**Six-axis industrial arm on a floor track**

**Who needs it**
- Builders of car-body lines. One arm should weld and handle at several stations in a row, where a fixed arm reaches only one.

**What it must do**
- Payload: 210 kg at the tool flange, tool changer included, with its centre of mass up to 200 mm ahead of the flange and 200 mm off its axis
- Reach: at least 2.4 m from the first axis to the wrist centre
- Track: at least 5.5 m of everyday stroke, at 0.9 m/s or more
- Swivel: a full turn, with no blind sector
- Forearm roll and tool rotation: ±180° each, with all tool lines connected
- Arm repeatability: ±0.1 mm
- All axis positions kept through a power cut

**Where it stands**
- Fixed equipment inside a floor strip of 9.2 × 1.7 m, on shop concrete
- Installed mass: 4.5 t at most
- Weld spatter and dust; arm to IP54

**What it connects to**
- Tool side: ISO 9409-1-125-6-M10, pilot 80 mm, pin 10 mm
- Supply: three-phase 400 V, 12 kW, from the customer's control cabinet
- Lines to the moving arm: three leads of 24 mm, one of 28 mm, two 12 mm air hoses

**Business**
- 40 a year
- Build cost: €95,000 without the cabinet

**Who makes it**
- A general machine builder with machining, welding, sheet-metal, moulding and assembly shops. Foundries, forges, die casters, extruders, plastics moulders, heat treaters, platers and electronics assemblers are within reach, as are the usual catalogue suppliers.

The designer's answer:

**What the load asks of each axis**

The payload weighs 210 × 9.81 = 2,060 N. I put the flange 245 mm from the bend axis, so the load's centre lies √(445² + 200²) = 488 mm from it. Bend and roll must each hold 1.0 kN m, and twist 0.41 kN m.

The lower arm is 1,190 mm long. The forearm is 1,180 mm, set 200 mm above the elbow axis. Leaning 80° forward from a shoulder 305 mm ahead of the swivel, the wrist centre reaches 305 + 1,172 + 1,197 = 2,674 mm.

The elbow then sees 2,060 × 1.685 = 3.47 kN m from the payload and about 1.18 from its own links. The shoulder sees 2,060 × 2.857 = 5.9 kN m and about 5.3 more, 11.2 in all. Own weights are estimates.

**Holding the shoulder up**

A size 550 reducer gives 5.39 kN m, half of what full stretch needs. A counterweight that did the missing work on a 0.5 m tail would weigh 5.8 / (9.81 × 0.5) = 1.2 t and push the machine past 4.5 t.

I use a nitrogen strut between turret and lower arm. At 80° forward it pushes with about 35.3 kN on a lever of 220 mm, which is 7.8 kN m. The drive is left with 3.4 kN m. With the arm upright and the forearm level it holds about 4.4. Leaning 60° back, where the strut works against it, it holds about 4.5. The worst case is a full stretch over backwards, leaning about 35° back: it takes about 5.3, hardly less than the 5.39 there is.

**Seven drives from two motor sizes**

The track and axes 1 to 3 share a 7 kW motor (33 N m, 3,600 rpm). The wrist axes share a 3 kW one (9.5 N m, 5,000 rpm). The arm's reducers are bought cycloidal units. Their low backlash serves repeatability, and their angular-contact bearings are the joints' bearings.

- Swivel: 3.4 × 51. The reducer is rated at 3.9 kN m, 9.8 at peak. An inertia of about 3,300 kg m² reaches 115°/s in 0.7 s.
- Shoulder: 33 × 201 = 6.6 kN m from the motor, 5.39 rated.
- Elbow: 33 × 190 = 6.3 kN m from the motor, 4.9 rated, 4.65 needed, which leaves 5%.
- Roll, bend and twist: rated 1.40, 1.45 and 0.78 kN m against 1.0, 1.0 and 0.41.

Every motor has a brake. The shoulder's holds 60 × 201 = 12 kN m.

**Keeping weight out of the wrist**

Three 8 kg motors in the wrist would add 24 × 9.81 × 1.2 = 280 N m at the elbow, more than the 250 N m it has left. They sit behind the elbow instead and drive three concentric shafts through spur gears of 72 and 40 teeth. Bevel gears carry bend and twist on to their reducers. The spur gears are hobbed, hardened and ground.

The four links from the elbow housing outward are sand-cast A356, heat treated to T6, because iron with the same walls weighs 2.6 times as much. The forearm tube is 150 mm outside and 120 inside. At the elbow's 12.25 kN m peak it sees 12.25e6 / 195,600 = 63 MPa, against a yield of 165. Fatigue isn't worked out yet: sand-cast A356-T6 endures only about 60 MPa, so the walls may have to grow.

Base, turret and lower arm are ductile iron, where stiffness counts for more than weight. Forty a year pays for patterns but not for dies, and welding these hollow shapes would take many hours each.

**A full turn that still has a stop**

A fixed stop on the swivel would cost about 26°: the pin's radius, half the block and a pad add up to 60 mm on a radius of 265. So the block slides 70 mm each way along a rod on the base, and the turret's pin pushes it. The arm gets its full circle.

**Moving along the track**

A 50 mm ball screw 6.5 m long whirls at about 15.1e7 × 44 / 6,500² = 157 rpm. With a lead of 40 mm that is 0.1 m/s. A rack has no such limit.

A module 4 pinion with 25 teeth runs behind a 15:1 gearbox. At 1 m/s the motor turns at 2,865 rpm. I cap the thrust at 13 kN, because 13 / cos 20° = 13.8 kN lies across a shaft rated for 15. That accelerates about 1.9 t at 6.8 m/s². A jack screw sets the backlash, and a felt pinion oils the rack.

With the arm stretched sideways, the far side of the carriage lifts with about 7 kN. Wheels would need hold-down rollers. Two size 45 profile rails, 1,000 mm apart with three blocks each, hold in both directions.

A full-speed run into the track's ends carries about 1.4 kJ, 0.4 of it in the motor's rotor (7.5 kg, 100 mm across, at 2,865 rpm), and the drive may push on with 13 kN. If a stop broke, the carriage could leave its rails. Urethane pads 40 mm deep, even crushed flat, would have to hold 1.4 / 0.04 + 13 = 48 kN. So each end has two hydraulic buffers with 100 mm of stroke, good for 3.4 kJ each. They share 1.4 + 13 × 0.1 = 2.7 kJ and, at 85% efficiency, press with 2.7 / (2 × 0.1 × 0.85) = 16 kN each. At 1 m/s, 1.4 kJ stands for 2.8 t, so the carriage slows at up to (2 × 16 − 13) / 2.8 = 6.8 m/s², as hard as its drive speeds it up. The pinion has to slow the rotor too, which counts as 0.8 t, so (13 + 0.8 × 6.8) / cos 20° = 20 kN lies across the gearbox's shaft, rated for 15. Its supplier must confirm that it stands this in a crash, or a larger one is needed. In the end stops that makes 16,000 × 165 / 35,000 = 75 MPa at the gusset's root, and 21 kN in the M12 screws that pull hardest. The beam's 8 mm wall under each stop takes 16 × 0.205 = 3.3 kN m, and its stress isn't worked out yet. A full-speed run into the buffers is to be tested before release, and that wall checked for dents and cracks.

**A straight track without a long milling machine**

The frame is a welded ladder: two 200 mm square tubes with seven cross members. Machining 7.9 m after welding would be dear. Instead, steel-filled epoxy beds are cast under rails and rack against one reusable master. They take up 3 mm of bow either way. The cost aim decides this.

**Feeding the carriage and the tool**

A gliding cable chain needs a trough along its whole run and wears there. I fix the chain near mid-travel, so its free run is 3.18 m at most, and let it carry itself. Chain and lines weigh 103 N/m, which gives 103 × 3.18² / 8 = 130 N m at mid-span. A 108 mm high chain is ordered for 3.6 m with 5 kg/m of lines. They fill 124 of its 250 mm.

Leads for the arm rise through the hollow swivel. The tool hose winds in a drum round the forearm, turns back, and leaves through a collar that turns with the wrist. This gives roll ±210°. A slack loop at the hand gives the tool the same.

One battery in the base keeps all seven encoders counting. It sits on its own hatch and is changed with the controller on.

**Building and servicing it**

1. Weld, paint, level and anchor the ladder. Cast the beds, then fit rails, rack and covers.
2. Lay the chain, then fit the carriage, its drive and the stops.
3. Stack base, swivel reducer and turret, then the shoulder reducer and lower arm. Charge the strut with the arm upright.
4. Add elbow, shafts and forearm. Build the wrist aside and slide it onto the splines.
5. Lay the harness, grease the gear rooms and set the zeros with pins and gauges.

**Check against the brief**

- Payload 210 kg: to be tested. On estimated masses every axis holds it, but the elbow has only 5% to spare, and the shoulder about 2% when stretched over backwards. A strut 10 °C colder uses that up. Both sums must be redone with weighed links, and larger reducers fitted if they fall short. The cast links' peak stress, estimated below 110 MPa, is to be tested.
- Reach: met, 2,674 mm.
- Stroke: met, 5,522 mm between limit switches and 5,822 between buffers.
- Track speed: met, 1 m/s.
- Swivel: met, ±180°.
- Roll and tool rotation: met, ±210° with the hose on, held by soft limits. Hose life is to be tested.
- Repeatability ±0.1 mm: to be tested.
- Positions kept: met, for 7 Ah / 1 mA = 7,000 h without power. The cell is the only source while power is off, so its low-voltage warning must be heeded.
- Floor strip: met, 8.32 × 1.54 m.
- Mass: met. The estimate is 3.7 t, and a sum over the pieces gives about 4.07 t.
- Tool flange: met, six M10 on 125 mm, pilot 80 and pin hole 10.
- Lines to the arm: met, all six fit in the chain.
- 400 V: met, all seven motors take it. 12 kW over a real cycle: to be tested.
- IP54 for the arm: to be tested.
- Weld spatter: not shown. Covers shield rails and rack, but the tool hose is bare rubber and needs a jacket.
- Shop concrete: open until the pull on the M16 floor anchors is known.
- Cost: not costed; the parts list must be priced against €95,000 before release. Cast beds, stock tube, sand castings and two shared motor sizes serve it.

Weak spots still open:

- The chain supplier must confirm the free span.
- Spacer and tool changer take up the first 200 mm ahead of the flange, so a tool whose centre lies well beyond them must weigh less. The buyer has to be asked about his tools, and the spacer shortened if need be.
- The large castings' seats are cut on a gantry router, where a boring mill would be surer. The first ones must be measured, and go out to such a mill if they're off.

**A swivel stop too weak for a runaway arm**

Missed: the swivel stop is only meant for the drive's torque (9.8 / 0.265 = 37 kN on the pin, stresses still to be worked out), not for a full-speed crash, which brings ½ × 3,300 × 2.0² = 6.6 kJ and lets a loaded arm swing on. Braked over 100 mm at the pin, which is 0.38 rad, and with the drive still pushing, the arm asks for 6.6 / 0.38 + 9.8 = 27 kN m, or 103 kN on the pin. Before release I have to find an energy absorber and a place for it, and size pin, block, rod, ears and base for its force. The model doesn't have it yet.

design.py (build123d, millimetres) builds the pieces and their assembly, and ends with product, the parts list, where each made piece names the folder of its shop programs. Its other words: bodies: what moves as one, the first standing still; joins: how the copies of a body hold; joints: a tree, each at 0 in the pose drawn; stops: copies that meet at the end of a range; loops: pins that close a linkage; couples: gears, screws, belts and cables; cables: drawn only; order: each copy with the way it comes from, and how far; show: about six seconds of the product at work; stands: false if it is held, hung or bolted down; mounted: what a wall, door or bench holds; yearly: how many are made in a year; spec: the ratings, loads, sizes and flows of such a product; drives: what moves each axis; tools: tool points with their payload; tolerances: datums, sizes and fits that matter, by piece. Part 1 of 7:

FILE: design.py
"""Six-axis industrial arm, 210 kg payload, on a rack-driven floor track."""

import math
from bisect import bisect
from collections import defaultdict, namedtuple
from contextlib import contextmanager, nullcontext
from functools import cache
from itertools import accumulate

from build123d import *


# ---------------------------------------------------------------- how sizes are written down

PITCH = {3: 0.5, 4: 0.7, 6: 1, 8: 1.25, 10: 1.5, 12: 1.75, 16: 2, 20: 2.5, 24: 3}
CLEARANCE = {3: 3.2, 4: 4.5, 6: 6.6, 8: 9, 10: 11, 12: 13.5, 16: 17.5, 20: 22, 24: 25}
HEAD = {3: 5.5, 4: 7, 6: 10, 8: 13, 10: 16, 12: 18, 16: 24, 20: 30, 24: 36}  # ISO 4762
SOCKET = {3: 2.5, 4: 3, 6: 5, 8: 6, 10: 8, 12: 10, 16: 14, 20: 17, 24: 19}
CLINCH = {4: (5.4, 7.9, 2), 6: (8.7, 11, 4)}  # self-clinching nuts: shank, body, height
COUNTERSINK, COUNTERSUNK = 36, {"Deck screw": 110, "Turret screw": 90}  # ISO 10642 M16, and its lengths
PLAY = 0.04  # comes off a spigot or journal
TIGHT = 0.03  # of a pressed hub, ring or needle cup
LEAD_IN = 0.8
EDGE_BREAK = 0.3  # on cut edges that lie open to the hand
STOCK = 3  # on cast faces that are machined
GASKET = 0.5
CENTRE = [(0, 0)]
CUT = Mode.SUBTRACT

# Holes start on a plane that looks out of the work; sink is the height that is spot-faced above it, and face the diameter of a wider spot face or of a countersink.
Holes = namedtuple("Holes", "kind on spots size depth through sink face", defaults=(0,))
# A round machined face or bore: its floor, diameter and height, the cored opening in it, and the spigot left standing.
Seat = namedtuple("Seat", "on d height cored fit spigot", defaults=(0, False, 0))
Gear = namedtuple("Gear", "module teeth z0 z1")
Keyway = namedtuple("Keyway", "width reach")
Fold = namedtuple("Fold", "t length corners")  # corners of the sheet's middle line
Bearing = namedtuple("Bearing", "bore d width")


def facing(way, x=0, y=0, z=0, clock=0):
    """A plane through a point that looks along an axis, turned about it by clock."""
    normal = Vector(*(float(way[0] + "1") * (way[1] == c) for c in "xyz"))
    across = Vector(0, normal.X, 0) if way[1] == "x" else Vector(1, 0, 0)
    return Plane((x, y, z), across.rotate(Axis((0, 0, 0), normal), clock), normal)


def behind(on, depth=0):
    """The plane that looks the other way, so far behind on."""
    return Plane(on.origin - on.z_dir * depth, on.x_dir, -on.z_dir)


def polar(radius, angle):
    return radius * math.cos(math.radians(angle)), radius * math.sin(math.radians(angle))


def ring(d, count, start=0):
    return [polar(d / 2, start + 360 * k / count) for k in range(count)]


def grid(xs, ys):
    return [(x, y) for x in xs for y in ys]


def row(pitch, count, middle=0):
    return [middle + pitch * (k - (count - 1) / 2) for k in range(count)]


def tapped(on, spots, size, depth, through=False):
    return Holes("tap", on, spots, size, depth, through, 0)


def clear(on, spots, size, depth, sink=0, face=0):
    return Holes("clear", on, spots, size, depth, True, sink, face)


def clinched(on, spots, size, t):
    return Holes("clinch", on, spots, size, t, True, 0)


def reamed(on, spots, size, depth, through=False):
    return Holes("ream", on, spots, size, depth, through, 0)


def centres(a, b):
    return a.module * (a.teeth + b.teeth) / 2


def meshing(driver, follower, toward, phase=0):
    """The angle at which the follower's teeth lie in the driver's gaps."""
    return toward + 180 + 180 / follower.teeth - (phase - toward) * driver.teeth / follower.teeth


def broken(corners, size=LEAD_IN):
    """A turned profile with a chamfer at each corner marked "c"."""
    out = []
    for before, corner, after in zip(corners[-1:] + corners[:-1], corners, corners[1:] + corners[:1]):
        if corner[-1] != "c":
            out.append(corner)
            continue
        for other in (before, after):
            share = size / math.dist(corner[:2], other[:2])
            out.append(tuple(a + (b - a) * share for a, b in zip(corner[:2], other[:2])))
    return out


# ---------------------------------------------------------------- axes and pose

SHOULDER_X, SHOULDER_Z = 305, 640
ARM_LENGTH = 1190
FOREARM_Z, FOREARM_LENGTH = 200, 1180
FLANGE_X = 245
ARM_AT = (190, 6541)
POSE = {"swivel": 62, "shoulder": -19, "elbow": 13, "roll": 0, "bend": 96, "twist": 0}  # forward and down count plus
RANGE = {"swivel": (-180, 180), "shoulder": (-60, 80), "elbow": (-150, 81), "roll": (-360, 360), "bend": (-130, 130), "twist": (-360, 360)}
# Each axis has a reamed hole in both of its links. At 0 a pin goes through both on axis 1; on the others a gauge with two pins bridges them.
ZERO_PIN = 8

# ---------------------------------------------------------------- bought drive units

Motor = namedtuple("Motor", "square flange pilot circle screw corner stator brake cap_d cap rotor_d shaft shaft_length keyway end_screw plug")
LARGE_PLUG, POWER_PLUG, SIGNAL_PLUG = (40, 46, 80), (23, 27, 45), (12, 15, 35)  # thread, body, length: M40, M23 and M12 round connectors
LARGE_MOTOR = Motor(176, 18, 114.3, 200, 12, 46, 175, 50, 110, 35, 100, 35, 79, Keyway(10, 20.8), 12, LARGE_PLUG)
SMALL_MOTOR = Motor(100, 10, 95, 115, 8, 26, 140, 35, 60, 35, 56, 19, 40, Keyway(6, 12.3), 8, POWER_PLUG)
MOTOR_PILOT, MOTOR_SHOULDER = 3, 5
PLUG_THREAD = 8

# The carrier's face is z = 0 and the case lies below it; front and rear are the faces of the case's flange.
Reducer = namedtuple("Reducer", "flange body length front rear case_circle case_count case_screw carrier circle group step screw dowel sun sleeve crank ratio")
SWIVEL = Reducer(450, 390, 145, 40, 105, 420, 16, 16, 356, 300, 4, 12, 16, 126, 120, 120, 112, 51)
SHOULDER = Reducer(370, 310, 135, 30, 60, 340, 24, 12, 260, 210, 5, 15, 16, 80, 38, 50, 66, 201)
ELBOW = Reducer(325, 270, 125, 30, 60, 298, 24, 12, 230, 180, 4, 19, 16, 64, 32, 50, 54, 190)
ROLL = Reducer(240, 190, 98, 55, 90, 216, 16, 12, 165, 136, 4, 18, 12, 58, 62, 62, 54, 105)
BEND = Reducer(250, 190, 85, 40, 62, 220, 16, 10, 165, 142, 5, 16, 10, 54, 34, 35, 46, 111)
TWIST = Reducer(178, 140, 62, 20, 42, 160, 16, 8, 120, 98, 4, 20, 8, 33, 22, 30, 31, 75)
CARRIER_PROUD, CARRIER_PILOT, SCALLOP = 8, 5, (38, 20)
# An O-ring seals each case in its bore
CORD, GROOVE, GROOVE_AT = 2.5, (2, 3.4), 4  # depth and width, and how far behind the flange
DOWEL, DOWEL_LENGTH = 8, 16
DOWEL_SLIP, DOWEL_LOOSE = DOWEL + 0.03, DOWEL + 0.2  # beside a pilot, a dowel only clocks
END_WASHERS = {8: Bearing(9, 28, 3), 12: Bearing(13.5, 44, 4), 16: Bearing(17.5, 56, 5), 20: Bearing(22, 72, 6)}  # ISO 7094
WASHERS = {6: Bearing(6.4, 10, 1), 10: Bearing(10.5, 18, 1.6), 12: Bearing(13, 20, 2), 16: Bearing(17, 40, 6)}  # series VS in counterbores, ISO 7092 on aluminium, DIN 7349 over slots
WIDE_WASHER = Bearing(13, 24, 2.5)  # ISO 7089 M12, on the forearm's flanges


def carrier_spots(r):
    angles = [middle + a for middle in (60, 180, 300) for a in row(r.step, r.group)]
    return [polar(r.circle / 2, a) for a in (angles[1:-1] if r is BEND else angles)]  # the wrist's neck takes the place of two


def case_spots(r):
    return ring(r.case_circle, r.case_count, 180 / r.case_count)


def carrier_taps(r):
    return tapped(Plane.XY, carrier_spots(r), r.screw, 2 * r.screw)


def case_holes(r):
    if r is ROLL:
        return tapped(facing("-z", z=-r.rear), case_spots(r), r.case_screw, 20)
    return clear(facing("+z", z=-r.front), case_spots(r), r.case_screw, r.rear - r.front)


def hub_holes(r, on, thickness, sink=0, face=0):
    """Screw holes and dowel hole of a link that sits on a carrier whose face is on."""
    return {"hub": clear(on.offset(thickness), carrier_spots(r), r.screw, thickness, sink, face),
            "dowel": reamed(behind(on), [(-r.dowel, 0)], DOWEL_LOOSE, DOWEL_LENGTH / 2 + 1)}


def motor_spots(m):
    return ring(m.circle, 4, 45)


# ---------------------------------------------------------------- track

TRACK_LENGTH = 7900
BEAM, BEAM_WALL, BEAM_CORNER, BEAM_X, BEAM_Z = 200, 8, 12, 450, 205
BEAM_IN, BEAM_OUT, BEAM_TOP = BEAM_X - BEAM / 2, BEAM_X + BEAM / 2, BEAM_Z + BEAM / 2
CAP_T, CAP_HOLE = 6, 50
BEAM_JOINT = 4575  # each side is two lengths, butt welded
LONG_BEAM, SHORT_BEAM = (CAP_T, BEAM_JOINT), (BEAM_JOINT, TRACK_LENGTH - CAP_T)
CROSS, CROSS_WALL, CROSS_CORNER, CROSS_TOP, CROSS_SCREWS = 100, 6, 10, 208, (-25, 25)
STATIONS = row(1250, 7, TRACK_LENGTH / 2)  # cross members and feet
CROSS_FLAT = (2 * BEAM_IN, 150, 15)  # stitch welded under each cross member

FOOT_PLATE, FOOT_Z, FOOT_X = (125, 160, 20), 105, 70
FOOT_HOLES = {"stud": tapped(facing("+z", z=FOOT_PLATE[2]), [(FOOT_X, 0)], 20, FOOT_PLATE[2], True)}
GUSSET, GUSSET_T, GUSSET_Y = [(12, 0), (110, 0), (110, 10), (12, 110), (0, 110), (0, 12)], 10, 55
FOOT = [(0, 0), (40, 0), (40, 16, 4), (15, 24), (15, 30), (10, 30), (10, 175), (0, 175)]
ANCHOR_ANGLE, ANCHOR_X = Fold(10, 90, [(5, 185), (5, 5), (95, 5)]), 62
ANCHOR_COLLAR, ANCHOR_WASHER = 3, Bearing(17, 30, 3)

RAIL_PITCH, RAIL_SCREWS = 105, 72
RUN = RAIL_PITCH * RAIL_SCREWS  # of rails and covers
SEAT = (BEAM, RUN / 2, 30)
SEAT_TOP = BEAM_TOP + SEAT[2]
# No mill takes the welded ladder. Once it is levelled, beds of steel-filled epoxy are cast on its seats against one master, set by laser,
# that has both rails' and the rack's faces and shoulders; they take up 3 mm of bow either way
BED, BED_SHOULDER = 5, (10, 5)
BED_TOP = SEAT_TOP + BED
SEAT_YS = row(SEAT[1], 2, TRACK_LENGTH / 2)
RAIL_X, RAIL_HEIGHT = 500, 38  # size 45 profile rail
RAIL_SIDE = [(22.5, 0), (22.5, 10), (16, 16), (16, 22), (22.5, 28), (22.5, 32), (17, RAIL_HEIGHT)]
RAIL_HOLES = clear(facing("+z", z=21), grid([0], row(RAIL_PITCH, RAIL_SCREWS)), 12, 21, 17)
BLOCK, BLOCK_CLEAR, BLOCK_YS = (86, 140, 70), 10, row(400, 3)
BLOCK_HOLES = tapped(facing("+z", z=BLOCK[2]), grid((-30, 30), (-30, 30)), 12, 17)
NIPPLE = [(0, 0), (4.5, 0), (4.5, 4), (2.4, 5), (2.4, 7), (3.3, 9), (2.2, 12), (0, 12)]  # DIN 71412, greased through the gap above the skirt

TRACK_PINION, FELT_PINION = Gear(4, 25, 0, 38), Gear(4, 18, 0, 30)
RACK, RACK_TEETH = 39, 560
RACK_LENGTH = RACK_TEETH * math.pi * TRACK_PINION.module
RACK_X, RACK_Y = BEAM_IN + TRACK_PINION.module, 4180
RACK_HOLES = clear(facing("+z", z=30), grid([23], row(RACK_LENGTH / 56, 56)), 8, 30, 9)
LONG_DOWEL, LONG_DOWEL_SUNK = 50, 20
RACK_DOWELS = reamed(facing("+z", z=RACK), [(23, middle + y) for middle in row(RACK_LENGTH / 7, 7) for y in row(6 * RACK_LENGTH / 56, 2)], DOWEL, RACK, True)

COVER_T, COVER_PITCH, COVER_STEP = 3, RUN / 4, 445
COVER_LENGTH, COVER_YS, COVER_SCREWS = COVER_PITCH - 2, row(COVER_PITCH, 4, TRACK_LENGTH / 2), row(COVER_STEP, 5)
CHANNEL_X, CHANNEL_HEIGHT, CHANNEL_SCREW_X = 410, 133, 28
CHANNEL = Fold(COVER_T, COVER_LENGTH, [(42, 1.5), (1.5, 1.5), (1.5, CHANNEL_HEIGHT - 1.5), (44, CHANNEL_HEIGHT - 1.5)])
CHANNEL_HOLES = {"foot": clear(facing("+z", z=COVER_T), grid([CHANNEL_SCREW_X], row(COVER_STEP, 4)), 6, COVER_T),
                 "access": clear(facing("+z", z=CHANNEL_HEIGHT), grid([CHANNEL_SCREW_X], row(COVER_STEP, 4)), 10, COVER_T),
                 "top": clinched(facing("+z", z=CHANNEL_HEIGHT), grid([CHANNEL_SCREW_X], COVER_SCREWS), 6, COVER_T)}
TOP_COVER = Fold(COVER_T, COVER_LENGTH, [(10, 1.5), (136.5, 1.5), (136.5, -16)])
TOP_COVER_HOLES = {"screws": clear(facing("+z", z=COVER_T), CHANNEL_HOLES["top"].spots, 6, COVER_T)}
COVER_HOLE = 7  # ISO 273 coarse, as the rows are long
RACK_COVER = Fold(COVER_T, COVER_LENGTH, [(-72, 51.5), (-1.5, 51.5), (-1.5, 85)])
SKIRT_Z, SKIRT_HEIGHT, SKIRT_SCREW_Z = 260, 118, 18
SKIRT_HOLES = {"screws": clear(facing("+x", COVER_T), grid(COVER_SCREWS, [SKIRT_SCREW_Z]), 6, COVER_T)}

STOP_WIDTH, STOP_LENGTH, STOP_PAD_T, STOP_T, STOP_HEIGHT, STOP_Y = 90, 105, 25, 15, 225, 8
STOP_SPOTS = grid((-28, 28), (22, 62))
STOP_PAD_HOLES = {"screws": tapped(facing("+z", z=STOP_PAD_T), STOP_SPOTS, 12, STOP_PAD_T, True)}
STOP_BASE_HOLES = {"screws": clear(facing("+z", z=STOP_T), STOP_SPOTS, 12, STOP_T)}
STOP_POST_HOLES = {"buffer": tapped(facing("+y", 0, STOP_T, 165), grid((-30, 30), (-30, 30)), 10, STOP_T, True)}
STOP_GUSSET = [(6, 0), (STOP_LENGTH - STOP_T, 0), (STOP_LENGTH - STOP_T, 205), (72, 205), (6, 14)]
# Hydraulic buffers, slim enough to lie above the top covers' screws; two share a full-speed run with the drive still pushing
BUFFER_FLANGE, BUFFER_D, BUFFER_LENGTH, BUFFER_STROKE, BUFFER_HEAD = (84, 84, 16), 60, 326, 100, (50, 15)
BUFFER_HOLES = clear(facing("+z", z=BUFFER_FLANGE[2]), STOP_POST_HOLES["buffer"].spots, 10, BUFFER_FLANGE[2])
STOP_PAD = (36, 12, 8, 12)  # diameter, height, stud, stud length

DUCT_LENGTH, DUCT_COUNT = 1500, 5  # each 3 m of duct is folded in two lengths, spliced on the inside
DUCT_X, DUCT_SIZE, DUCT_GAP = 58, 100, 1
DUCT_YS = row(DUCT_LENGTH, DUCT_COUNT, TRACK_LENGTH / 2)
DUCT_JOINTS, OUTLET_DUCT_Y = row(DUCT_LENGTH, DUCT_COUNT - 1, TRACK_LENGTH / 2), DUCT_YS[2]
DUCT = Fold(1.5, DUCT_LENGTH - DUCT_GAP, [(-49.25, DUCT_SIZE), (-49.25, 0.75), (49.25, 0.75), (49.25, DUCT_SIZE)])
DUCT_LID = Fold(1.5, DUCT.length, [(52.25, -15), (52.25, 0.75), (-52.25, 0.75), (-52.25, -15)])
DUCT_SCREW_YS = [y + math.copysign(CROSS_SCREWS[1], TRACK_LENGTH / 2 - y) for y in STATIONS]
DUCT_SLOT, DUCT_SLOTS, DUCT_OUTLET = (7, 22), grid((25, 60), (30, 65)), (-440, 50, 280, 44)  # the slots count from a joint
SPLICE, SPLICE_Z, SPLICE_NUT = (160, 64), 48, (6, 10, 5.2)
SPLICE_HOLES = clear(facing("+z", z=DUCT.t), [(way * y, z) for y, z in DUCT_SLOTS[2:] for way in (1, -1)], 6, DUCT.t)
# The trough's two lengths meet on a cross member; the far one runs on past the frame, round the chain's bend at the far buffers
TROUGH_X, TROUGH_ENDS = -165, (STATIONS[4] - CROSS / 2, STATIONS[5], 8320)
NEAR_TROUGH_Y, TROUGH_Y = [(a + b) / 2 for a, b in zip(TROUGH_ENDS, TROUGH_ENDS[1:])]
NEAR_TROUGH, TROUGH = [Fold(3, b - a - 2, [(-161.5, 190), (-161.5, 1.5), (161.5, 1.5), (161.5, 190)]) for a, b in zip(TROUGH_ENDS, TROUGH_ENDS[1:])]
TROUGH_SCREWS = (-105, 105)
# A heavy-series chain: at the near buffers its deep, cambered side bands carry the upper run freely, above the couplings.
CHAIN_Y, CHAIN_WIDTH, CHAIN_HEIGHT, CHAIN_PITCH, CHAIN_RADIUS, CHAIN_SIDE, CHAIN_BRACKET = 4850, 300, 108, 91, 150, 25, 60
CHAIN_LINKS = 42  # half the travel, the bend and four links to spare
CHAIN_BAR, CHAIN_BAR_ZS = (45, 10), (-42, 48)  # cross bars; the outer ones pass over the trough's screws
CHAIN_RATING = (3600, 5)  # the span that it carries without sag, and the kg a metre of leads in it
CHAIN_Z = CROSS_TOP + TROUGH.t
SHELF, SHELF_RIB_XS = (326, 400, 10), (-90, 90)  # carries the chain's fixed end, in front of the trough
SHELF_RIB = [(0, 0), (20 - SHELF[1], 0), (20 - SHELF[1], -50), (0, -80)]
SHELF_HOLES = {"chain": tapped(facing("+z", 0, CHAIN_Y - CHAIN_BRACKET - TROUGH_ENDS[0], SHELF[2]), grid(TROUGH_SCREWS, [0]), 6, SHELF[2], True)}
CONNECTOR, CONNECTOR_WINDOW = (43, 120, 29, 70), (35, 112)  # heavy connector, size 24B: width, height, socket, hood
CONNECTOR_HOLES = clear(facing("+z", z=4), grid(row(32, 2), row(130, 2)), 4, 4)
COUPLING_BACK, COUPLING_LIFT, CONNECTOR_GLAND, CONNECTOR_GLAND_Y = 60, 2, 30, -32
HOOD_RIM, HOOD_SHOULDER, HOOD_PEGS = 8, (26, 52), grid((-36, 36), [43])  # the hood's back falls so far, from so far behind its rim
LEVER = [(22, 12, 5), (24, 52, 3), (31, 52), (31, 36, 2), (54, 32, 3), (57, 10, 3)]
COUPLING_HOLES = clear(facing("+y", y=4 - CONNECTOR[1] / 2), [(-29, 20), (29, 44)], 6, 4 + COUPLING_LIFT)
# The couplings lie on a flat tray, of which only a tab is bent up for the air unions.
PLUG_BRACKET, PLUG_XS, UNION_TAB = Fold(3, 280, [(-40, 1.5), (181.5, 1.5), (181.5, 95)]), (-68, -6, 70), 38
PLUG_FACE, UNION_FACE = facing("-y", 0, 70, PLUG_BRACKET.t + COUPLING_LIFT + CONNECTOR[1] / 2), facing("-y", (PLUG_BRACKET.length - UNION_TAB) / 2, 180, 55)
PLUG_BRACKET_HOLES = {"screws": clear(facing("+z", z=3), grid(TROUGH_SCREWS, CROSS_SCREWS[1:]), 6, 3),
                      "couplings": clinched(facing("+z", 0, PLUG_FACE.origin.Y, 3), [(middle + x, y) for middle in PLUG_XS for x, y in COUPLING_HOLES.spots], 6, 3),
                      "earth": clinched(facing("+z", 26, 150, 3), CENTRE, 6, 3)}
UNION, UNION_THREAD, UNION_ENDS, LUG_T = grid([0], (-20, 20)), 20, (-24, 18), 1


def beam_holes(ends):
    ys = [middle + y - sum(ends) / 2 for middle in COVER_YS for y in COVER_SCREWS if ends[0] < middle + y < ends[1]]
    return {"skirt": tapped(facing("+x", BEAM / 2), grid(ys, [SKIRT_Z + SKIRT_SCREW_Z - BEAM_Z]), 6, BEAM_WALL, True)}


def cross_holes(trough):
    return {"top": tapped(facing("+z", z=CROSS / 2), grid([DUCT_X] + [TROUGH_X + x for x in TROUGH_SCREWS if trough], CROSS_SCREWS), 6, CROSS_WALL, True)}


def trough_holes(fold, middle):
    ys = [station + y - middle for station in STATIONS for y in CROSS_SCREWS]
    return clear(facing("+z", z=fold.t), grid(TROUGH_SCREWS, [y for y in ys if abs(y) < fold.length / 2]), 6, fold.t)


def duct_holes(*middles):
    """The screws of a duct that lies about each of these places."""
    return clear(facing("+z", z=DUCT.t), [(0, y - middle) for middle in middles for y in DUCT_SCREW_YS if abs(y - middle) < DUCT.length / 2], 6, DUCT.t)


def seat_holes(rack_at=None):
    top = facing("+z", z=SEAT[2])
    holes = {"rail": tapped(top, grid([RAIL_X - BEAM_X], row(RAIL_PITCH, RAIL_SCREWS // 2)), 12, SEAT[2], True),
             "channel": tapped(top, [(CHANNEL_X + x - BEAM_X, middle + y) for middle in row(COVER_PITCH, 2) for x, y in CHANNEL_HOLES["foot"].spots], 6, 12)}
    if rack_at:
        for_screws, for_dowels = [[(RACK_X + x - BEAM_X, RACK_Y + y - rack_at) for x, y in pattern.spots if abs(RACK_Y + y - rack_at) < SEAT[1] / 2]
                                  for pattern in (RACK_HOLES, RACK_DOWELS)]
        holes |= {"rack": tapped(top, for_screws, 8, 18), "dowels": reamed(top, for_dowels, DOWEL, LONG_DOWEL_SUNK)}
    return holes


# ---------------------------------------------------------------- carriage, from the middle of its plate

CARRIAGE, CARRIAGE_CHAMFER, CARRIAGE_Y = (1240, 1200, 30), 0.5, 6681
SADDLE, SADDLE_X, SADDLE_GROUND = (150, 1100, 29.8), 532, 0.1  # ground on both faces
SIDE_BAR, SIDE_BAR_X, SIDE_BAR_YS = (50, 1100, 55), 582, row(250, 5)
SADDLE_Z = BED_TOP + BLOCK[2]
CARRIAGE_Z = SADDLE_Z + SADDLE[2] + SIDE_BAR[2]
DECK = CARRIAGE_Z + CARRIAGE[2]
BUFFER_FACE = STOP_Y + STOP_LENGTH + BUFFER_LENGTH
TRAVEL = (BUFFER_FACE - CARRIAGE_Y + CARRIAGE[1] / 2, TRACK_LENGTH - BUFFER_FACE - CARRIAGE_Y - CARRIAGE[1] / 2)
SIDE_BAR_DOWELS = grid([0], row(250, 2))
SADDLE_HOLES = {"blocks": clear(facing("+z", z=SADDLE[2]), [(RAIL_X - SADDLE_X + x, middle + y) for middle in BLOCK_YS for x, y in BLOCK_HOLES.spots], 12, SADDLE[2]),
                "bar": tapped(facing("+z", SIDE_BAR_X - SADDLE_X, 0, SADDLE[2]), grid([0], SIDE_BAR_YS), 16, SADDLE[2], True),
                "dowels": reamed(facing("+z", SIDE_BAR_X - SADDLE_X, 0, SADDLE[2]), SIDE_BAR_DOWELS, DOWEL, DOWEL_LENGTH / 2)}
SIDE_BAR_HOLES = {"screws": clear(facing("+z", z=SIDE_BAR[2]), grid([0], SIDE_BAR_YS), 16, SIDE_BAR[2]),
                  "saddle dowels": reamed(facing("-z"), SIDE_BAR_DOWELS, DOWEL_LOOSE, DOWEL_LENGTH / 2 + 1),
                  "plate dowels": reamed(facing("+z", z=SIDE_BAR[2]), SIDE_BAR_DOWELS, DOWEL, LONG_DOWEL_SUNK)}
RISER, RISER_SPOTS, RISER_SCREWS = (200, 100, 48), grid((-255, 255), (-300, 300)), (-45, 45)
RISER_FACED, BASE_DOWEL = 2, (20, 80)  # all four are milled level after welding; two dowels, corner to corner, locate the arm
RISER_HOLES = {"screws": tapped(facing("+z", z=RISER[2]), grid(RISER_SCREWS, [0]), 20, RISER[2], True),
               "dowel": reamed(facing("+z", z=RISER[2]), CENTRE, BASE_DOWEL[0], RISER[2], True)}
LOCATOR, LOCATOR_SPOTS = (100, 25, 55), grid((-215, 215), [-363.5])  # they stand clear of the cast edge, and only show the crane's driver the place

# The drive hangs through the plate behind the arm. It is lowered beside the rack's cover and slid under it into mesh
DRIVE_AT, DRIVE_SHIFT = (RACK_X - TRACK_PINION.module * TRACK_PINION.teeth / 2, 490), 24
DRIVE_PLATE = (300, 200, 20)
GEARBOX_SQUARE, GEARBOX_FLANGE, GEARBOX_D, GEARBOX_NOSE, GEARBOX_TOP, GEARBOX_RATIO = 180, 15, 160, 152, 100, 15
GEARBOX_SHAFT, GEARBOX_JOURNAL, GEARBOX_SHOULDER, GEARBOX_KEYWAY = 55, 60, -165, Keyway(16, 31.8)
SHRUNK = 0.07  # of a hub or ring that goes on hot; the pinion's fit alone holds 1800 N m
GEARBOX_SEAT = facing("+z", z=GEARBOX_TOP, clock=225)
GEARBOX_HOLES = {"foot": clear(facing("+z", z=GEARBOX_FLANGE), ring(215, 4, 45), 12, GEARBOX_FLANGE),
                 "motor": tapped(GEARBOX_SEAT, motor_spots(LARGE_MOTOR), 12, 20, True)}
GEARBOX_END = tapped(facing("-z", z=GEARBOX_SHOULDER - TRACK_PINION.z1 + 1), CENTRE, 20, 42)
DRIVE_PLATE_HOLES = {"gearbox": tapped(facing("+z", z=DRIVE_PLATE[2]), GEARBOX_HOLES["foot"].spots, 12, DRIVE_PLATE[2], True)}
DRIVE_SLOTS = clear(facing("+z", z=DRIVE_PLATE[2]), grid((-118, 118), (-65, 65)), 16, DRIVE_PLATE[2])
JACK_BLOCK, JACK_SCREW, JACK_NUT, JACK_GAP = (25, 60, 30), 70, (12, 18, 10.8), 28  # its screw sets the backlash and takes the teeth's thrust
JACK_HOLES = {"screw": tapped(facing("-x", -JACK_BLOCK[0] / 2, 0, 14), CENTRE, 12, JACK_BLOCK[0], True)}
TRACK_PINION_BLANK = broken([(GEARBOX_SHAFT / 2, 0, "c"), (54, 0, "c"), (54, TRACK_PINION.z1, "c"), (GEARBOX_SHAFT / 2, TRACK_PINION.z1, "c")])
# A lubricator on the deck feeds the felt pinion, which runs on the rack, through a tube, the post and the drilled axle
OILER_AT, LUBRICATOR_AT = (RACK_X - FELT_PINION.module * FELT_PINION.teeth / 2, 170), (30, 330)
OILER_LENGTH, OIL_WAY, OIL_STUD, OIL_FITTING = 120, 4, 7, 18
OILER_POST = broken([(0, 0), (14, 0, "c"), (14, OILER_LENGTH, "c"), (0, OILER_LENGTH)])
OILER_HOLES = {"top": tapped(facing("+z", z=OILER_LENGTH), CENTRE, 12, 24), "axle": tapped(facing("-z"), CENTRE, 10, 28)}
OILER_PORT = tapped(facing("-x", -14, 0, 26), CENTRE, 8, 10)
LUBRICATOR = [(0, -OIL_STUD), (4, -OIL_STUD), (4, 0), (11, 0), (11, 10), (35, 26, 6), (35, 85), (37, 85), (37, 105, 5), (0, 105)]
SWITCH, SWITCH_AT, SWITCH_YS, SWITCH_DROP = (40, 60, 40), (285, 300), (-35, 35), 170
SWITCH_HOLES = clear(facing("+z", z=SWITCH[2]), grid([0], (-15, 15)), 6, SWITCH[2])
SWITCH_BRACKET = Fold(3, 120, [(-45, -1.5), (-1.5, -1.5), (-1.5, -198)])
SWITCH_BRACKET_HOLES = {"screws": clear(facing("-z", z=-3), grid([-28], (-40, 40)), 6, 3),
                        "switches": clinched(facing("+x", z=-SWITCH_DROP), [(y, z) for y in SWITCH_YS for _, z in SWITCH_HOLES.spots], 6, 3)}
DOG, DOG_Z = (60, 200, 10), 280
OVERTRAVEL = 150  # a switch trips so far before the buffers: from 1 m/s the carriage runs 50 until the brake closes, and 80 on it
DOG_YS = [CARRIAGE_Y + SWITCH_AT[1] + end + y - math.copysign(OVERTRAVEL - DOG[1] / 2, y) for end, y in zip(TRAVEL, SWITCH_YS)]
# The tow plate holds the chain's moving end so far back that the fixed end lies at the middle of its travel
TOW_PLATE, TOW_Y, CHAIN_END_Y = (CHAIN_WIDTH, 380, 6), 650, 810
TOW_HOLES = {"screws": clear(facing("+z", z=TOW_PLATE[2]), grid((-135, 135), (-165, -70)), 8, TOW_PLATE[2]),
             "chain": tapped(facing("+z", 0, CHAIN_END_Y - TOW_Y, TOW_PLATE[2]), grid(TROUGH_SCREWS, [0]), 6, TOW_PLATE[2], True)}
CHAIN_SPAN = CARRIAGE_Y + CHAIN_END_Y + CHAIN_BRACKET - CHAIN_Y  # from the first pin to the last
CHAIN_BEND = (DECK + TOW_PLATE[2] - CHAIN_Z) / 2  # the moving end is mounted a little higher than the tightest bend needs
CHAIN_LOWER = (CHAIN_LINKS * CHAIN_PITCH - math.pi * CHAIN_BEND + CHAIN_SPAN) / 2
LEAD_WAY, LEAD_WAY_BUSH = (315, SWITCH_AT[1]), Bearing(18, 26, CARRIAGE[2])  # the switches' leads go down through the deck, far from the buffers
CARRIAGE_HOLES = {"bars": clear(facing("+z", z=CARRIAGE[2]), grid((-SIDE_BAR_X, SIDE_BAR_X), SIDE_BAR_YS), 16, CARRIAGE[2], face=COUNTERSINK),
                  "dowels": reamed(facing("+z", SIDE_BAR_X, 0, CARRIAGE[2]), SIDE_BAR_DOWELS, DOWEL_LOOSE, CARRIAGE[2], True),
                  "lubricator": tapped(facing("+z", z=CARRIAGE[2]), [LUBRICATOR_AT], 8, CARRIAGE[2], True),
                  "drive": tapped(facing("+z", *DRIVE_AT, CARRIAGE[2]), DRIVE_SLOTS.spots, 16, CARRIAGE[2], True),
                  "oiler": clear(facing("+z", z=CARRIAGE[2]), [OILER_AT], 12, CARRIAGE[2]),
                  "switches": tapped(facing("-z", *SWITCH_AT), SWITCH_BRACKET_HOLES["screws"].spots, 6, 12),
                  "leads": clear(facing("+z", z=CARRIAGE[2]), [LEAD_WAY], 24, CARRIAGE[2]),
                  "tow plate": tapped(facing("+z", TROUGH_X, TOW_Y, CARRIAGE[2]), TOW_HOLES["screws"].spots, 8, 16)}
CHAIN_HOLES = {"fixed": clear(facing("+z", 0, -CHAIN_BRACKET, 4), grid(TROUGH_SCREWS, [0]), 6, 4),
               "moving": clear(facing("+z", 0, CARRIAGE_Y + CHAIN_END_Y - CHAIN_Y, DECK + TOW_PLATE[2] - CHAIN_Z + 4), grid(TROUGH_SCREWS, [0]), 6, 4)}

# ---------------------------------------------------------------- base: x forward, from the middle of its underside

SWIVEL_FACE = facing("+z", z=295)
BASE_TOP, BASE_WALL, BASE_WALL_TOP, BASE_REAR, BASE_FRONT = SWIVEL_FACE.origin.Z - SWIVEL.rear, 16, 170, -350, 455
BASE_PLATE, BASE_PLATE_Z = [(BASE_REAR, 334, 30), (BASE_FRONT + 4, 334, 40)], (4, 22)
BASE_PAD, BASE_PAD_TOP, BASE_MOUND, BASE_MOUND_Y = (170, 80), 42, (270, 150), 275  # each pad swells out of the plate
BASE_ROOM = [(0, 0), (259, 0), (210, 100), (210, BASE_TOP), (0, BASE_TOP)]
BASE_BARREL = [(250, 4), (284, 4), (225, 108, 80), (225, BASE_TOP + STOCK), (192, BASE_TOP + STOCK), (192, 160), (205, 147), (205, 128, 8),
               (70, 128), (66, 135), (36, 135), (36, 112, 8), (196, 112, 10)]
BASE_APRON, APRON_TOP, APRON_WALL, APRON_ROUND = [(120, 125), (290, 195, 300), (BASE_FRONT, 350, 30)], 180, 12, 8
# A long swept opening in each flank of the apron, with a mullion; the track motor's cables run through them.
APRON_WINDOW, APRON_MULLION = [(222, 108, 12), (432, 126, 30), (436, 166, 4), (222, 166, 12)], (310, 36)
BASE_TUNNEL = [(BASE_REAR, 190), (-130, 150)]
BASE_GUSSETS, BASE_GUSSET_TOP = [(255, 182), (-240, 162)], 96  # from each pad to the wall beside it: x, and y within that wall
BASE_REAR_WIDTH, BASE_WINDOW = 620, (170, 76, 64)  # cable way: width, height, height of its middle
SLEEVE_Z, AIR_WAY_X = 132, -280
AIR_WAY, AIR_WAY_BUSH = facing("-y", AIR_WAY_X, -152, BASE_WINDOW[2]), Bearing(36, 46, 34)
# Axis 1 turns a full circle, so its stop slides between two ears, pushed by a pin under the turret
SLIDER, SLIDER_POST, SLIDER_X, SLIDER_TRAVEL, SLIDER_EAR, SLIDER_ROD, SLIDER_ROD_Z = (40, 100, 90), 40, 265, 70, (44, 30, 40), 24, 20
SLIDER_PADS = [facing(way, 0, side * SLIDER_POST / 2, 66) for way, side in (("+y", 1), ("-y", -1))]
SLIDER_HOLES = {"rod": clear(facing("+y", 0, SLIDER[1] / 2, SLIDER_ROD_Z), CENTRE, SLIDER_ROD, SLIDER[1]), "pads": tapped(SLIDER_PADS[0], CENTRE, 8, SLIDER_POST, True)}
SLIDER_SPAN, SLIDER_Z = SLIDER[1] / 2 + SLIDER_TRAVEL + SLIDER_EAR[1], BASE_TOP - SLIDER_EAR[2]
CHANNEL_TIE = (14, 120, -222)  # joins the stop's channel to the barrel
SWIVEL_ZERO, SWIVEL_ZERO_PIN = (30, -238), 12
CABLE_SLEEVE = broken([(36, -6, "c"), (40 - PLAY / 2, -6, "c"), (40 - PLAY / 2, 0), (62, 0, "c"), (62, 8, "c"), (40, 8), (40, 265, "c"), (36, 265, "c")])
SLEEVE_HOLES = {"screws": clear(facing("+z", z=8), ring(106, 4, 45), 6, 8)}
BASE_SEATS = {**{f"pad {k + 1}": Seat(facing("-z", x, y), 220, STOCK) for k, (x, y) in enumerate(RISER_SPOTS)},
              "reducer face": Seat(facing("+z", z=BASE_TOP), 460, STOCK, 380),
              "reducer pilot": Seat(facing("+z", z=BASE_TOP - 36), SWIVEL.body, 36, 380, True),
              "sleeve face": Seat(facing("+z", z=SLEEVE_Z), 146, STOCK, 68),
              "sleeve pilot": Seat(facing("+z", z=SLEEVE_Z - 7), 80, 7, 68, True)}
# The connector box is cast with the base. A gasketed panel closes it behind, and a split rubber transit toward the tunnel.
BOX, BOX_WALL, BOX_FACE = (628, 164), 10, facing("-x", -459, 0, 88)
PANEL_T, PANEL_GASKET, PANEL_SOCKETS = 3, 3, (-90, 0, 90)
PANEL_FACE, PANEL_SCREWS = facing("+z", z=PANEL_T), grid((-303, -175, -45, 45, 175, 303), (-71, 71))
TRANSIT_BORES = ((-55, 22), (-20, 14), (15, 18), (55, 24), (-75, 5))  # place and diameter of each lead
# The battery comes out on its hatch, and its plug lies right behind the opening. It is changed with the controller on, which then feeds the encoders
HATCH, HATCH_OPENING, HATCH_X = (150, 116, 6), (104, 72), 215
BOARD, STANDOFF = (70, 100, 1.6), 50
BOARD_ON, BOARD_PLUGS = facing("+z", HATCH_X, 0, -STANDOFF - BOARD[2]), {"battery": (0, 24), "harness": (-6, -24), "track": (18, -24)}
BOARD_HOLES = clear(facing("-z"), grid((-30, 30), (-45, 45)), 3, BOARD[2])
BATTERY, BATTERY_ON = (60, 56, 22), facing("-z", clock=90)
BATTERY_HOLES = clear(facing("+z", z=10), grid([0], (-37, 37)), 6, 10)
HATCH_HOLES = {"screws": clear(facing("+z", z=HATCH[2]), grid((-63, 63), (-46, 46)), 6, HATCH[2]), "battery": tapped(BATTERY_ON, BATTERY_HOLES.spots, 6, HATCH[2], True)}
PANEL_HOLES = {"screws": clear(PANEL_FACE, PANEL_SCREWS, 6, PANEL_T),
               "sockets": clinched(PANEL_FACE, [(middle + x, y) for middle in PANEL_SOCKETS for x, y in CONNECTOR_HOLES.spots], 4, PANEL_T),
               "board": tapped(facing("-z", HATCH_X), BOARD_HOLES.spots, 3, PANEL_T, True),
               "hatch": clinched(facing("+z", HATCH_X, 0, PANEL_T), HATCH_HOLES["screws"].spots, 6, PANEL_T)}
MANIFOLD = (45, 85, 40)
MANIFOLD_HOLES = clear(facing("+z", z=MANIFOLD[2]), grid([0], (-30, 30)), 6, MANIFOLD[2])

# Terminal boxes stand on z = 0; a gland is (side, place along that side, height, diameter).
Enclosure = namedtuple("Enclosure", "size glands")
FIELD_BOX = Enclosure((250, 150, 90), (("+x", -40, 40, 24), ("+x", 0, 40, 24), ("+x", 40, 40, 24), ("-x", 0, 40, 32), ("-x", 45, 25, 16)))
TURRET_BOX = Enclosure((130, 120, 145), (("-x", -30, 40, 32), ("-x", 10, 40, 24), ("-x", 42, 40, 20), ("-x", -30, 95, 24), ("-x", 10, 95, 24), ("-x", 42, 95, 20)))
ELBOW_BOX = Enclosure((170, 96, 165), (("-y", 0, 41, 68), ("-y", 0, 111, 68), ("+x", -18, 78, 44), ("+x", -18, 124, 40), ("+x", 8, 34, 44)))
TOOL_BOX = Enclosure((115, 145, 75), (("+x", 40, 32, 44), ("-x", 40, 32, 16), ("+y", 30, 32, 16), ("-x", -26, 28, 36)))
LID, GLAND = 15, 20
FIELD_BOX_ON = facing("-y", -75, -350, 112)


def box_holes(box):
    return clear(facing("+z", z=3), grid((20 - box.size[0] / 2, box.size[0] / 2 - 20), [0]), 6, 3)


FIELD_BRACKET = Fold(3, 310, [(-295, BASE_PLATE_Z[1] + 1.5), (-348.5, BASE_PLATE_Z[1] + 1.5), (-348.5, 188)])
FIELD_BRACKET_HOLES = {"screws": clear(facing("+z", z=BASE_PLATE_Z[1] + 3), grid((-40, 120), [-315]), 6, 3),
                       "box": clinched(FIELD_BOX_ON.shift_origin((0, *tuple(FIELD_BOX_ON.origin)[1:])), box_holes(FIELD_BOX).spots, 6, 3)}
BASE_HOLES = {"feet": clear(facing("+z", z=40), [(x + dx, y) for x, y in RISER_SPOTS for dx in RISER_SCREWS], 20, 40, 2),
              "reducer": tapped(facing("+z", z=BASE_TOP), case_spots(SWIVEL), 16, 29),
              "sleeve": tapped(facing("+z", z=SLEEVE_Z), SLEEVE_HOLES["screws"].spots, 6, 10),
              "dowels": reamed(facing("-z"), [(x, -y) for x, y in RISER_SPOTS[::3]], BASE_DOWEL[0] + 0.2, BASE_PAD_TOP, True),
              "zero": reamed(facing("+z", z=BASE_TOP - 2), [SWIVEL_ZERO], SWIVEL_ZERO_PIN, 20),
              "panel": tapped(BOX_FACE, PANEL_SCREWS, 6, 12),
              "manifold": tapped(facing("-y", -424, -BOX[0] / 2, 95), MANIFOLD_HOLES.spots, 6, BOX_WALL, True),
              "bracket": tapped(facing("+z", FIELD_BOX_ON.origin.X, 0, BASE_PLATE_Z[1]), FIELD_BRACKET_HOLES["screws"].spots, 6, 18, True),
              "rod head": clear(facing("+y", -SLIDER_X, SLIDER_SPAN, SLIDER_Z + SLIDER_ROD_Z), CENTRE, SLIDER_ROD, SLIDER_EAR[1]),
              "rod end": tapped(facing("-y", -SLIDER_X, -SLIDER_SPAN, SLIDER_Z + SLIDER_ROD_Z), CENTRE, SLIDER_ROD, SLIDER_EAR[1], True),
              "earth": tapped(facing("-x", BASE_REAR, 120, 70), CENTRE, 6, BASE_WALL, True),
              "grease": tapped(facing("+y", 0, 232, 140), CENTRE, 10, 30, True)}

# ---------------------------------------------------------------- turret, in the base's coordinates

PLATFORM_Z, PLATFORM_DECK, PLATFORM_STEP = (290, 345), 12, 328
PLATFORM = [(0, PLATFORM_Z[0]), (305, PLATFORM_Z[0]), (303, PLATFORM_STEP, 7), (264, PLATFORM_STEP, 6), (258, PLATFORM_Z[1], 6), (0, PLATFORM_Z[1])]
PLATFORM_ROOM = [(0, PLATFORM_Z[0]), (293, PLATFORM_Z[0]), (291, PLATFORM_STEP - PLATFORM_DECK, 5), (252, PLATFORM_STEP - PLATFORM_DECK, 6), (246, PLATFORM_Z[1] - PLATFORM_DECK),
                 (0, PLATFORM_Z[1] - PLATFORM_DECK)]
# A wing on each side takes a fork pocket for transport, and has a thin ear for the sling in front; a stepped ear behind carries the harness arch.
WING, WING_Z, FORK_Z = (304, 690), 302, 321

FRONT_EAR, FRONT_EAR_TOP, FRONT_EAR_EYES = [(145, 338), (262, 338, 22), (262, 280, 22), (145, 215)], 316, grid([230], (-304, 304))
REAR_EAR, REAR_EAR_TOP, ARCH_PAD, ARCH_PAD_X = [(-340, 85, 25), (-270, 120)], 312, (130, 96), -263
BOX_EAR = (80, 44)
TURRET_HUB_TOP = 361  # the shoulder overhangs it and keeps a spot-facing cutter away, so its screws are countersunk
TURRET_HUB = [(114, 287), (192, 287), (192, 345), (186, TURRET_HUB_TOP, 6), (128, TURRET_HUB_TOP), (120, 375, 8), (44, 375), (44, 361), (76, 361), (76, 356),
              (79, 356), (79, 341), (97, 341), (99, 352), (114, 352, 6)]
CENTRE_GEAR, SWIVEL_PINION, CENTRE_GEAR_Z = Gear(2.5, 85, 0, 28), Gear(2.5, 25, 45, 75), 311
# With the reducer's input gear it runs on two ball bearings: a 61822 in the carrier bears their weight, and a 61826 on its hub slides into the turret
CENTRE_BEARING, CENTRE_BEARING_AT, CENTRE_FLOAT = Bearing(130, 165, 18), 30, 0.5
CENTRE_HUB = CENTRE_BEARING.bore + TIGHT
CENTRE_SEAT, CENTRE_SEAT_DEPTH = facing("-z", z=CENTRE_GEAR_Z + CENTRE_BEARING_AT + CENTRE_BEARING.width + CENTRE_FLOAT), 15.5
CENTRE_GEAR_BLANK = broken([(60, 0, "c"), (108.75, 0, "c"), (108.75, 28, "c"), (69, 28), (69, CENTRE_BEARING_AT), (CENTRE_HUB / 2, CENTRE_BEARING_AT),
                            *[(r, CENTRE_BEARING_AT + CENTRE_BEARING.width, "c") for r in (CENTRE_HUB / 2, 58)], (58, 28), (44, 28, "c"), (44, 4), (60, 4)])
CENTRE_GEAR_HOLES = {"screws": clear(facing("+z", z=28), ring(104, 8), 6, 24)}
SWIVEL_PINION_BLANK = broken([(17.5, 0, "c"), (26, 0, "c"), (26, 45), (33.75, 45, "c"), (33.75, 75, "c"), (17.5, 75, "c")])
SWIVEL_MOTOR_ANGLE = 240
SWIVEL_MOTOR_SEAT = facing("+z", *polar(centres(CENTRE_GEAR, SWIVEL_PINION), SWIVEL_MOTOR_ANGLE), 392, SWIVEL_MOTOR_ANGLE)
SWIVEL_MOTOR_BOSS = [(0, -50), (114, -50), (122, -28, 20), (122, STOCK), (0, STOCK)]
# Flutes let countersink and driver reach the hub's screws; those in the motor's boss open to its rim
FLUTE = COUNTERSINK + 2
FLUTE_MOUTHS = [tuple(SWIVEL_MOTOR_SEAT.from_local_coords(polar(SWIVEL_MOTOR_BOSS[2][0], angle)))[:2] for angle in (-104, 104)]
SHOULDER_Y = 85  # the carrier's face
SHOULDER_AXIS = facing("+y", SHOULDER_X, 0, SHOULDER_Z)
SHOULDER_SEAT, SHOULDER_MOTOR_SEAT = SHOULDER_AXIS.offset(SHOULDER_Y - SHOULDER.rear), facing("-y", SHOULDER_X, -100, SHOULDER_Z, 180)
SHOULDER_DRUM = [(0, 28), (190, 28), (190, -25, 60), (168, -130, 14), (146, -130, 6), (140, -100), (130, -100), (128, -103), (0, -103)]
SHOULDER_ROOM = [(0, 30), (152, 30), (152, -4), (160, -12), (160, -56, 10), (140, -78, 10), (54, -78), (54, -110), (0, -110)]
# Rows: height, rear and front, right and left, fullness.
PEDESTAL = [(325, 70, 330, -185, 135, 3), (370, 80, 378, -155, 84, 3.2), (430, 102, 418, -128, 36, 3.8), (510, 126, 445, -114, 20, 4.5), (600, 140, 468, -108, 16, 4.5)]
PEDESTAL_WALL = 20  # its foot stands on the hub, and brings the shoulder's 21 kN m straight to the carrier
PLINTH, PLINTH_CORE = [(110, 150), (188, 234, 6), (322, 128, 50)], (50, 222, 80)  # the deck is solid under it, but for a core hole
STRUT_FOOT, STRUT_HEAD, STRUT_Y = (345, 405), (-95, 815), 190  # on the turret, on the lower arm
PIVOT_SEAT = facing("+y", STRUT_FOOT[0], 130, STRUT_FOOT[1])
PIVOT_BOSS = [(0, -140), (29, -140), (29, -85, 20), (43, -62, 10), (43, STOCK), (0, STOCK)]
PIVOT_RIB = [(190, 335), (290, 300), (372, 368), (322, 445)]
# Two heavy ribs in the pedestal prop the drum, and feed it and the pivot boss from the hub as the casting freezes
FEED_RIB, FEED_RIB_YS = [(160, 320), (310, 320), (392, 505), (345, 505), (274, 345, 20), (160, 345)], ((-22, 50), (-125, -64))
LUG, LUG_GAP = (50, 40), 2  # stop lugs meet their pads so many degrees past the range
BUTTRESS = (65, 85)
SHOULDER_LUG, ELBOW_LUG = (218, 62, 52), (206, -110, 70)  # on the lower arm: radius, angle, y
STOP_PIN_SEAT, STOP_PIN_D, STOP_PIN_SUNK = facing("-z", SLIDER_X, 0, PLATFORM_Z[0]), 56, 50  # pressed in, not cast on, so that the turret lies flat to be milled
STOP_PIN = broken([(0, -STOP_PIN_SUNK), (STOP_PIN_D / 2 + TIGHT, -STOP_PIN_SUNK, "c"), (STOP_PIN_D / 2 + TIGHT, 0), (32, 0, "c"), (32, 20),
                   (STOP_PIN_D / 2, 40), (STOP_PIN_D / 2, 95, "c"), (0, 95)])
SLEEVE_SEAL = Bearing(80, 100, 10)
TURRET_BOX_ON = facing("+z", 130, -275, PLATFORM_Z[1])
CLAMP, CLAMP_BORES, SLEEVE_D = (120, 80, 172), (62, 132), 64
CLAMP_HOLES = clear(facing("+z", z=14), grid((-46, 46), [0]), 6, 14, CLAMP[2] - 14)
TRUNK_D, JACKET_D = 70, 96  # the harness before it forks, and the padded jacket on each branch
SADDLE_CLIP, SADDLE_CLIP_Z = (120, 24, 14), 42
SADDLE_CLIP_HOLES = clear(facing("+z", z=SADDLE_CLIP[2]), grid((-50, 50), [0]), 6, SADDLE_CLIP[2])
CLEAT, CLEAT_BORE, CLEAT_Z = (84, 44, 58), 46, 29
CLEAT_HOLES = clear(facing("+z", z=38), grid((-32, 32), [0]), 6, 38, CLEAT[2] - 38)
TURRET_CLAMP_ON = facing("+z", -168, 205, PLATFORM_Z[1], -30)
# The cast arch leads the harness over from the hollow axis: a curved flange on a pierced web, with a pad for the cleat and a seat for the post.
ARCH_FOOT, ARCH_FLANGE, ARCH_WEB = (124, 90, 14), (44, 12), 12
ARCH_BACK, ARCH_FRONT = [(-286, 355), (-258, 640, 130), (-172, 700, 6)], [(-172, 520, 30), (-204, 470, 60), (-204, 355)]
ARCH_SCREW = (25, 8, 18)  # ISO 10642: length, size and countersink
ARCH_WINDOW, ARCH_WINDOW_AT = (38, 64), (-236, 425)
CLEAT_ON, POST_ON = facing("-x", -272, 0, 585), facing("+z", -187, -ARCH_FLANGE[0] / 2, 535)
HARNESS_POST = Fold(3, 150, [(-1.5, 0), (-1.5, 178.5), (56, 178.5)])
POST_OUTLINE = [(-24, -1), (24, -1), (24, 110, 30), (75, 160, 6), (75, 190), (-50, 190), (-50, 160, 6), (-24, 134, 20)]
POST_TIES = grid((-30, 12, 55), (12, 46))  # slots for cable ties
POST_HOLES = {"screws": clear(facing("-y", y=-HARNESS_POST.t), grid([0], (25, 125)), 8, HARNESS_POST.t)}
HARNESS_ARCH_SEATS = {"foot": Seat(facing("-z", ARCH_PAD_X, 0, PLATFORM_Z[1]), 156, STOCK)}
HARNESS_ARCH_HOLES = {"foot": clear(facing("+z", ARCH_PAD_X, 0, PLATFORM_Z[1] + ARCH_FOOT[2]), grid((-46, 46), (-32, 32)), ARCH_SCREW[1], ARCH_FOOT[2], face=ARCH_SCREW[2]),
                      "post": tapped(facing("-y", *POST_ON.origin), POST_HOLES["screws"].spots, 8, 19),
                      "cleat": tapped(CLEAT_ON, CLEAT_HOLES.spots, 6, 14, True)}
GUARD, GUARD_ON = Fold(6, 50, [(-3, -35), (-3, 152), (-150, 152)]), facing("+z", 108, -50, SHOULDER_Z)
GUARD_PLAN, GUARD_GUSSET = [(-150, 13, 12), (-50, GUARD.length / 2), (5, GUARD.length / 2)], [(-6, 90), (-6, 139), (-16, 149), (-84, 149), (-84, 143), (-12, 90)]
GUARD_HOLES = {"screws": clear(facing("-x", -6), grid([0], (-18, 18)), 8, 6), "buffer": tapped(facing("+z", -102, 0, 155), CENTRE, 8, GUARD.t, True)}
TURRET_SEATS = {"underside": Seat(facing("-z", z=PLATFORM_Z[0]), 394, STOCK, 224),
                "carrier pilot": Seat(behind(SWIVEL_FACE), SWIVEL.carrier, CARRIER_PILOT, 224, True),
                "stop pin face": Seat(STOP_PIN_SEAT, 104, STOCK, 46),
                "stop pin bore": Seat(STOP_PIN_SEAT.offset(-STOP_PIN_SUNK), STOP_PIN_D, STOP_PIN_SUNK, 46, True),
                "swivel motor face": Seat(SWIVEL_MOTOR_SEAT, 250, STOCK, 68),
                "swivel motor pilot": Seat(SWIVEL_MOTOR_SEAT.offset(-5), LARGE_MOTOR.pilot, 5, 68, True),
                "seal bore": Seat(facing("+z", z=365), SLEEVE_SEAL.d, SLEEVE_SEAL.width, 84, True),
                "bearing face": Seat(CENTRE_SEAT.offset(CENTRE_SEAT_DEPTH), 197, STOCK, 154),
                "bearing bore": Seat(CENTRE_SEAT, CENTRE_BEARING.d, CENTRE_SEAT_DEPTH, 148, True),
                "pivot face": Seat(PIVOT_SEAT, 96, STOCK, 40),
                "pivot bore": Seat(PIVOT_SEAT.offset(-52), 50, 52, 40, True),
                "reducer face": Seat(SHOULDER_SEAT, 384, STOCK, 300),
                "reducer pilot": Seat(SHOULDER_SEAT.offset(-34), SHOULDER.body, 34, 300, True),
                "shoulder motor face": Seat(SHOULDER_MOTOR_SEAT, 268, STOCK, 104),
                "shoulder motor pilot": Seat(SHOULDER_MOTOR_SEAT.offset(-5), LARGE_MOTOR.pilot, 5, 104, True)}
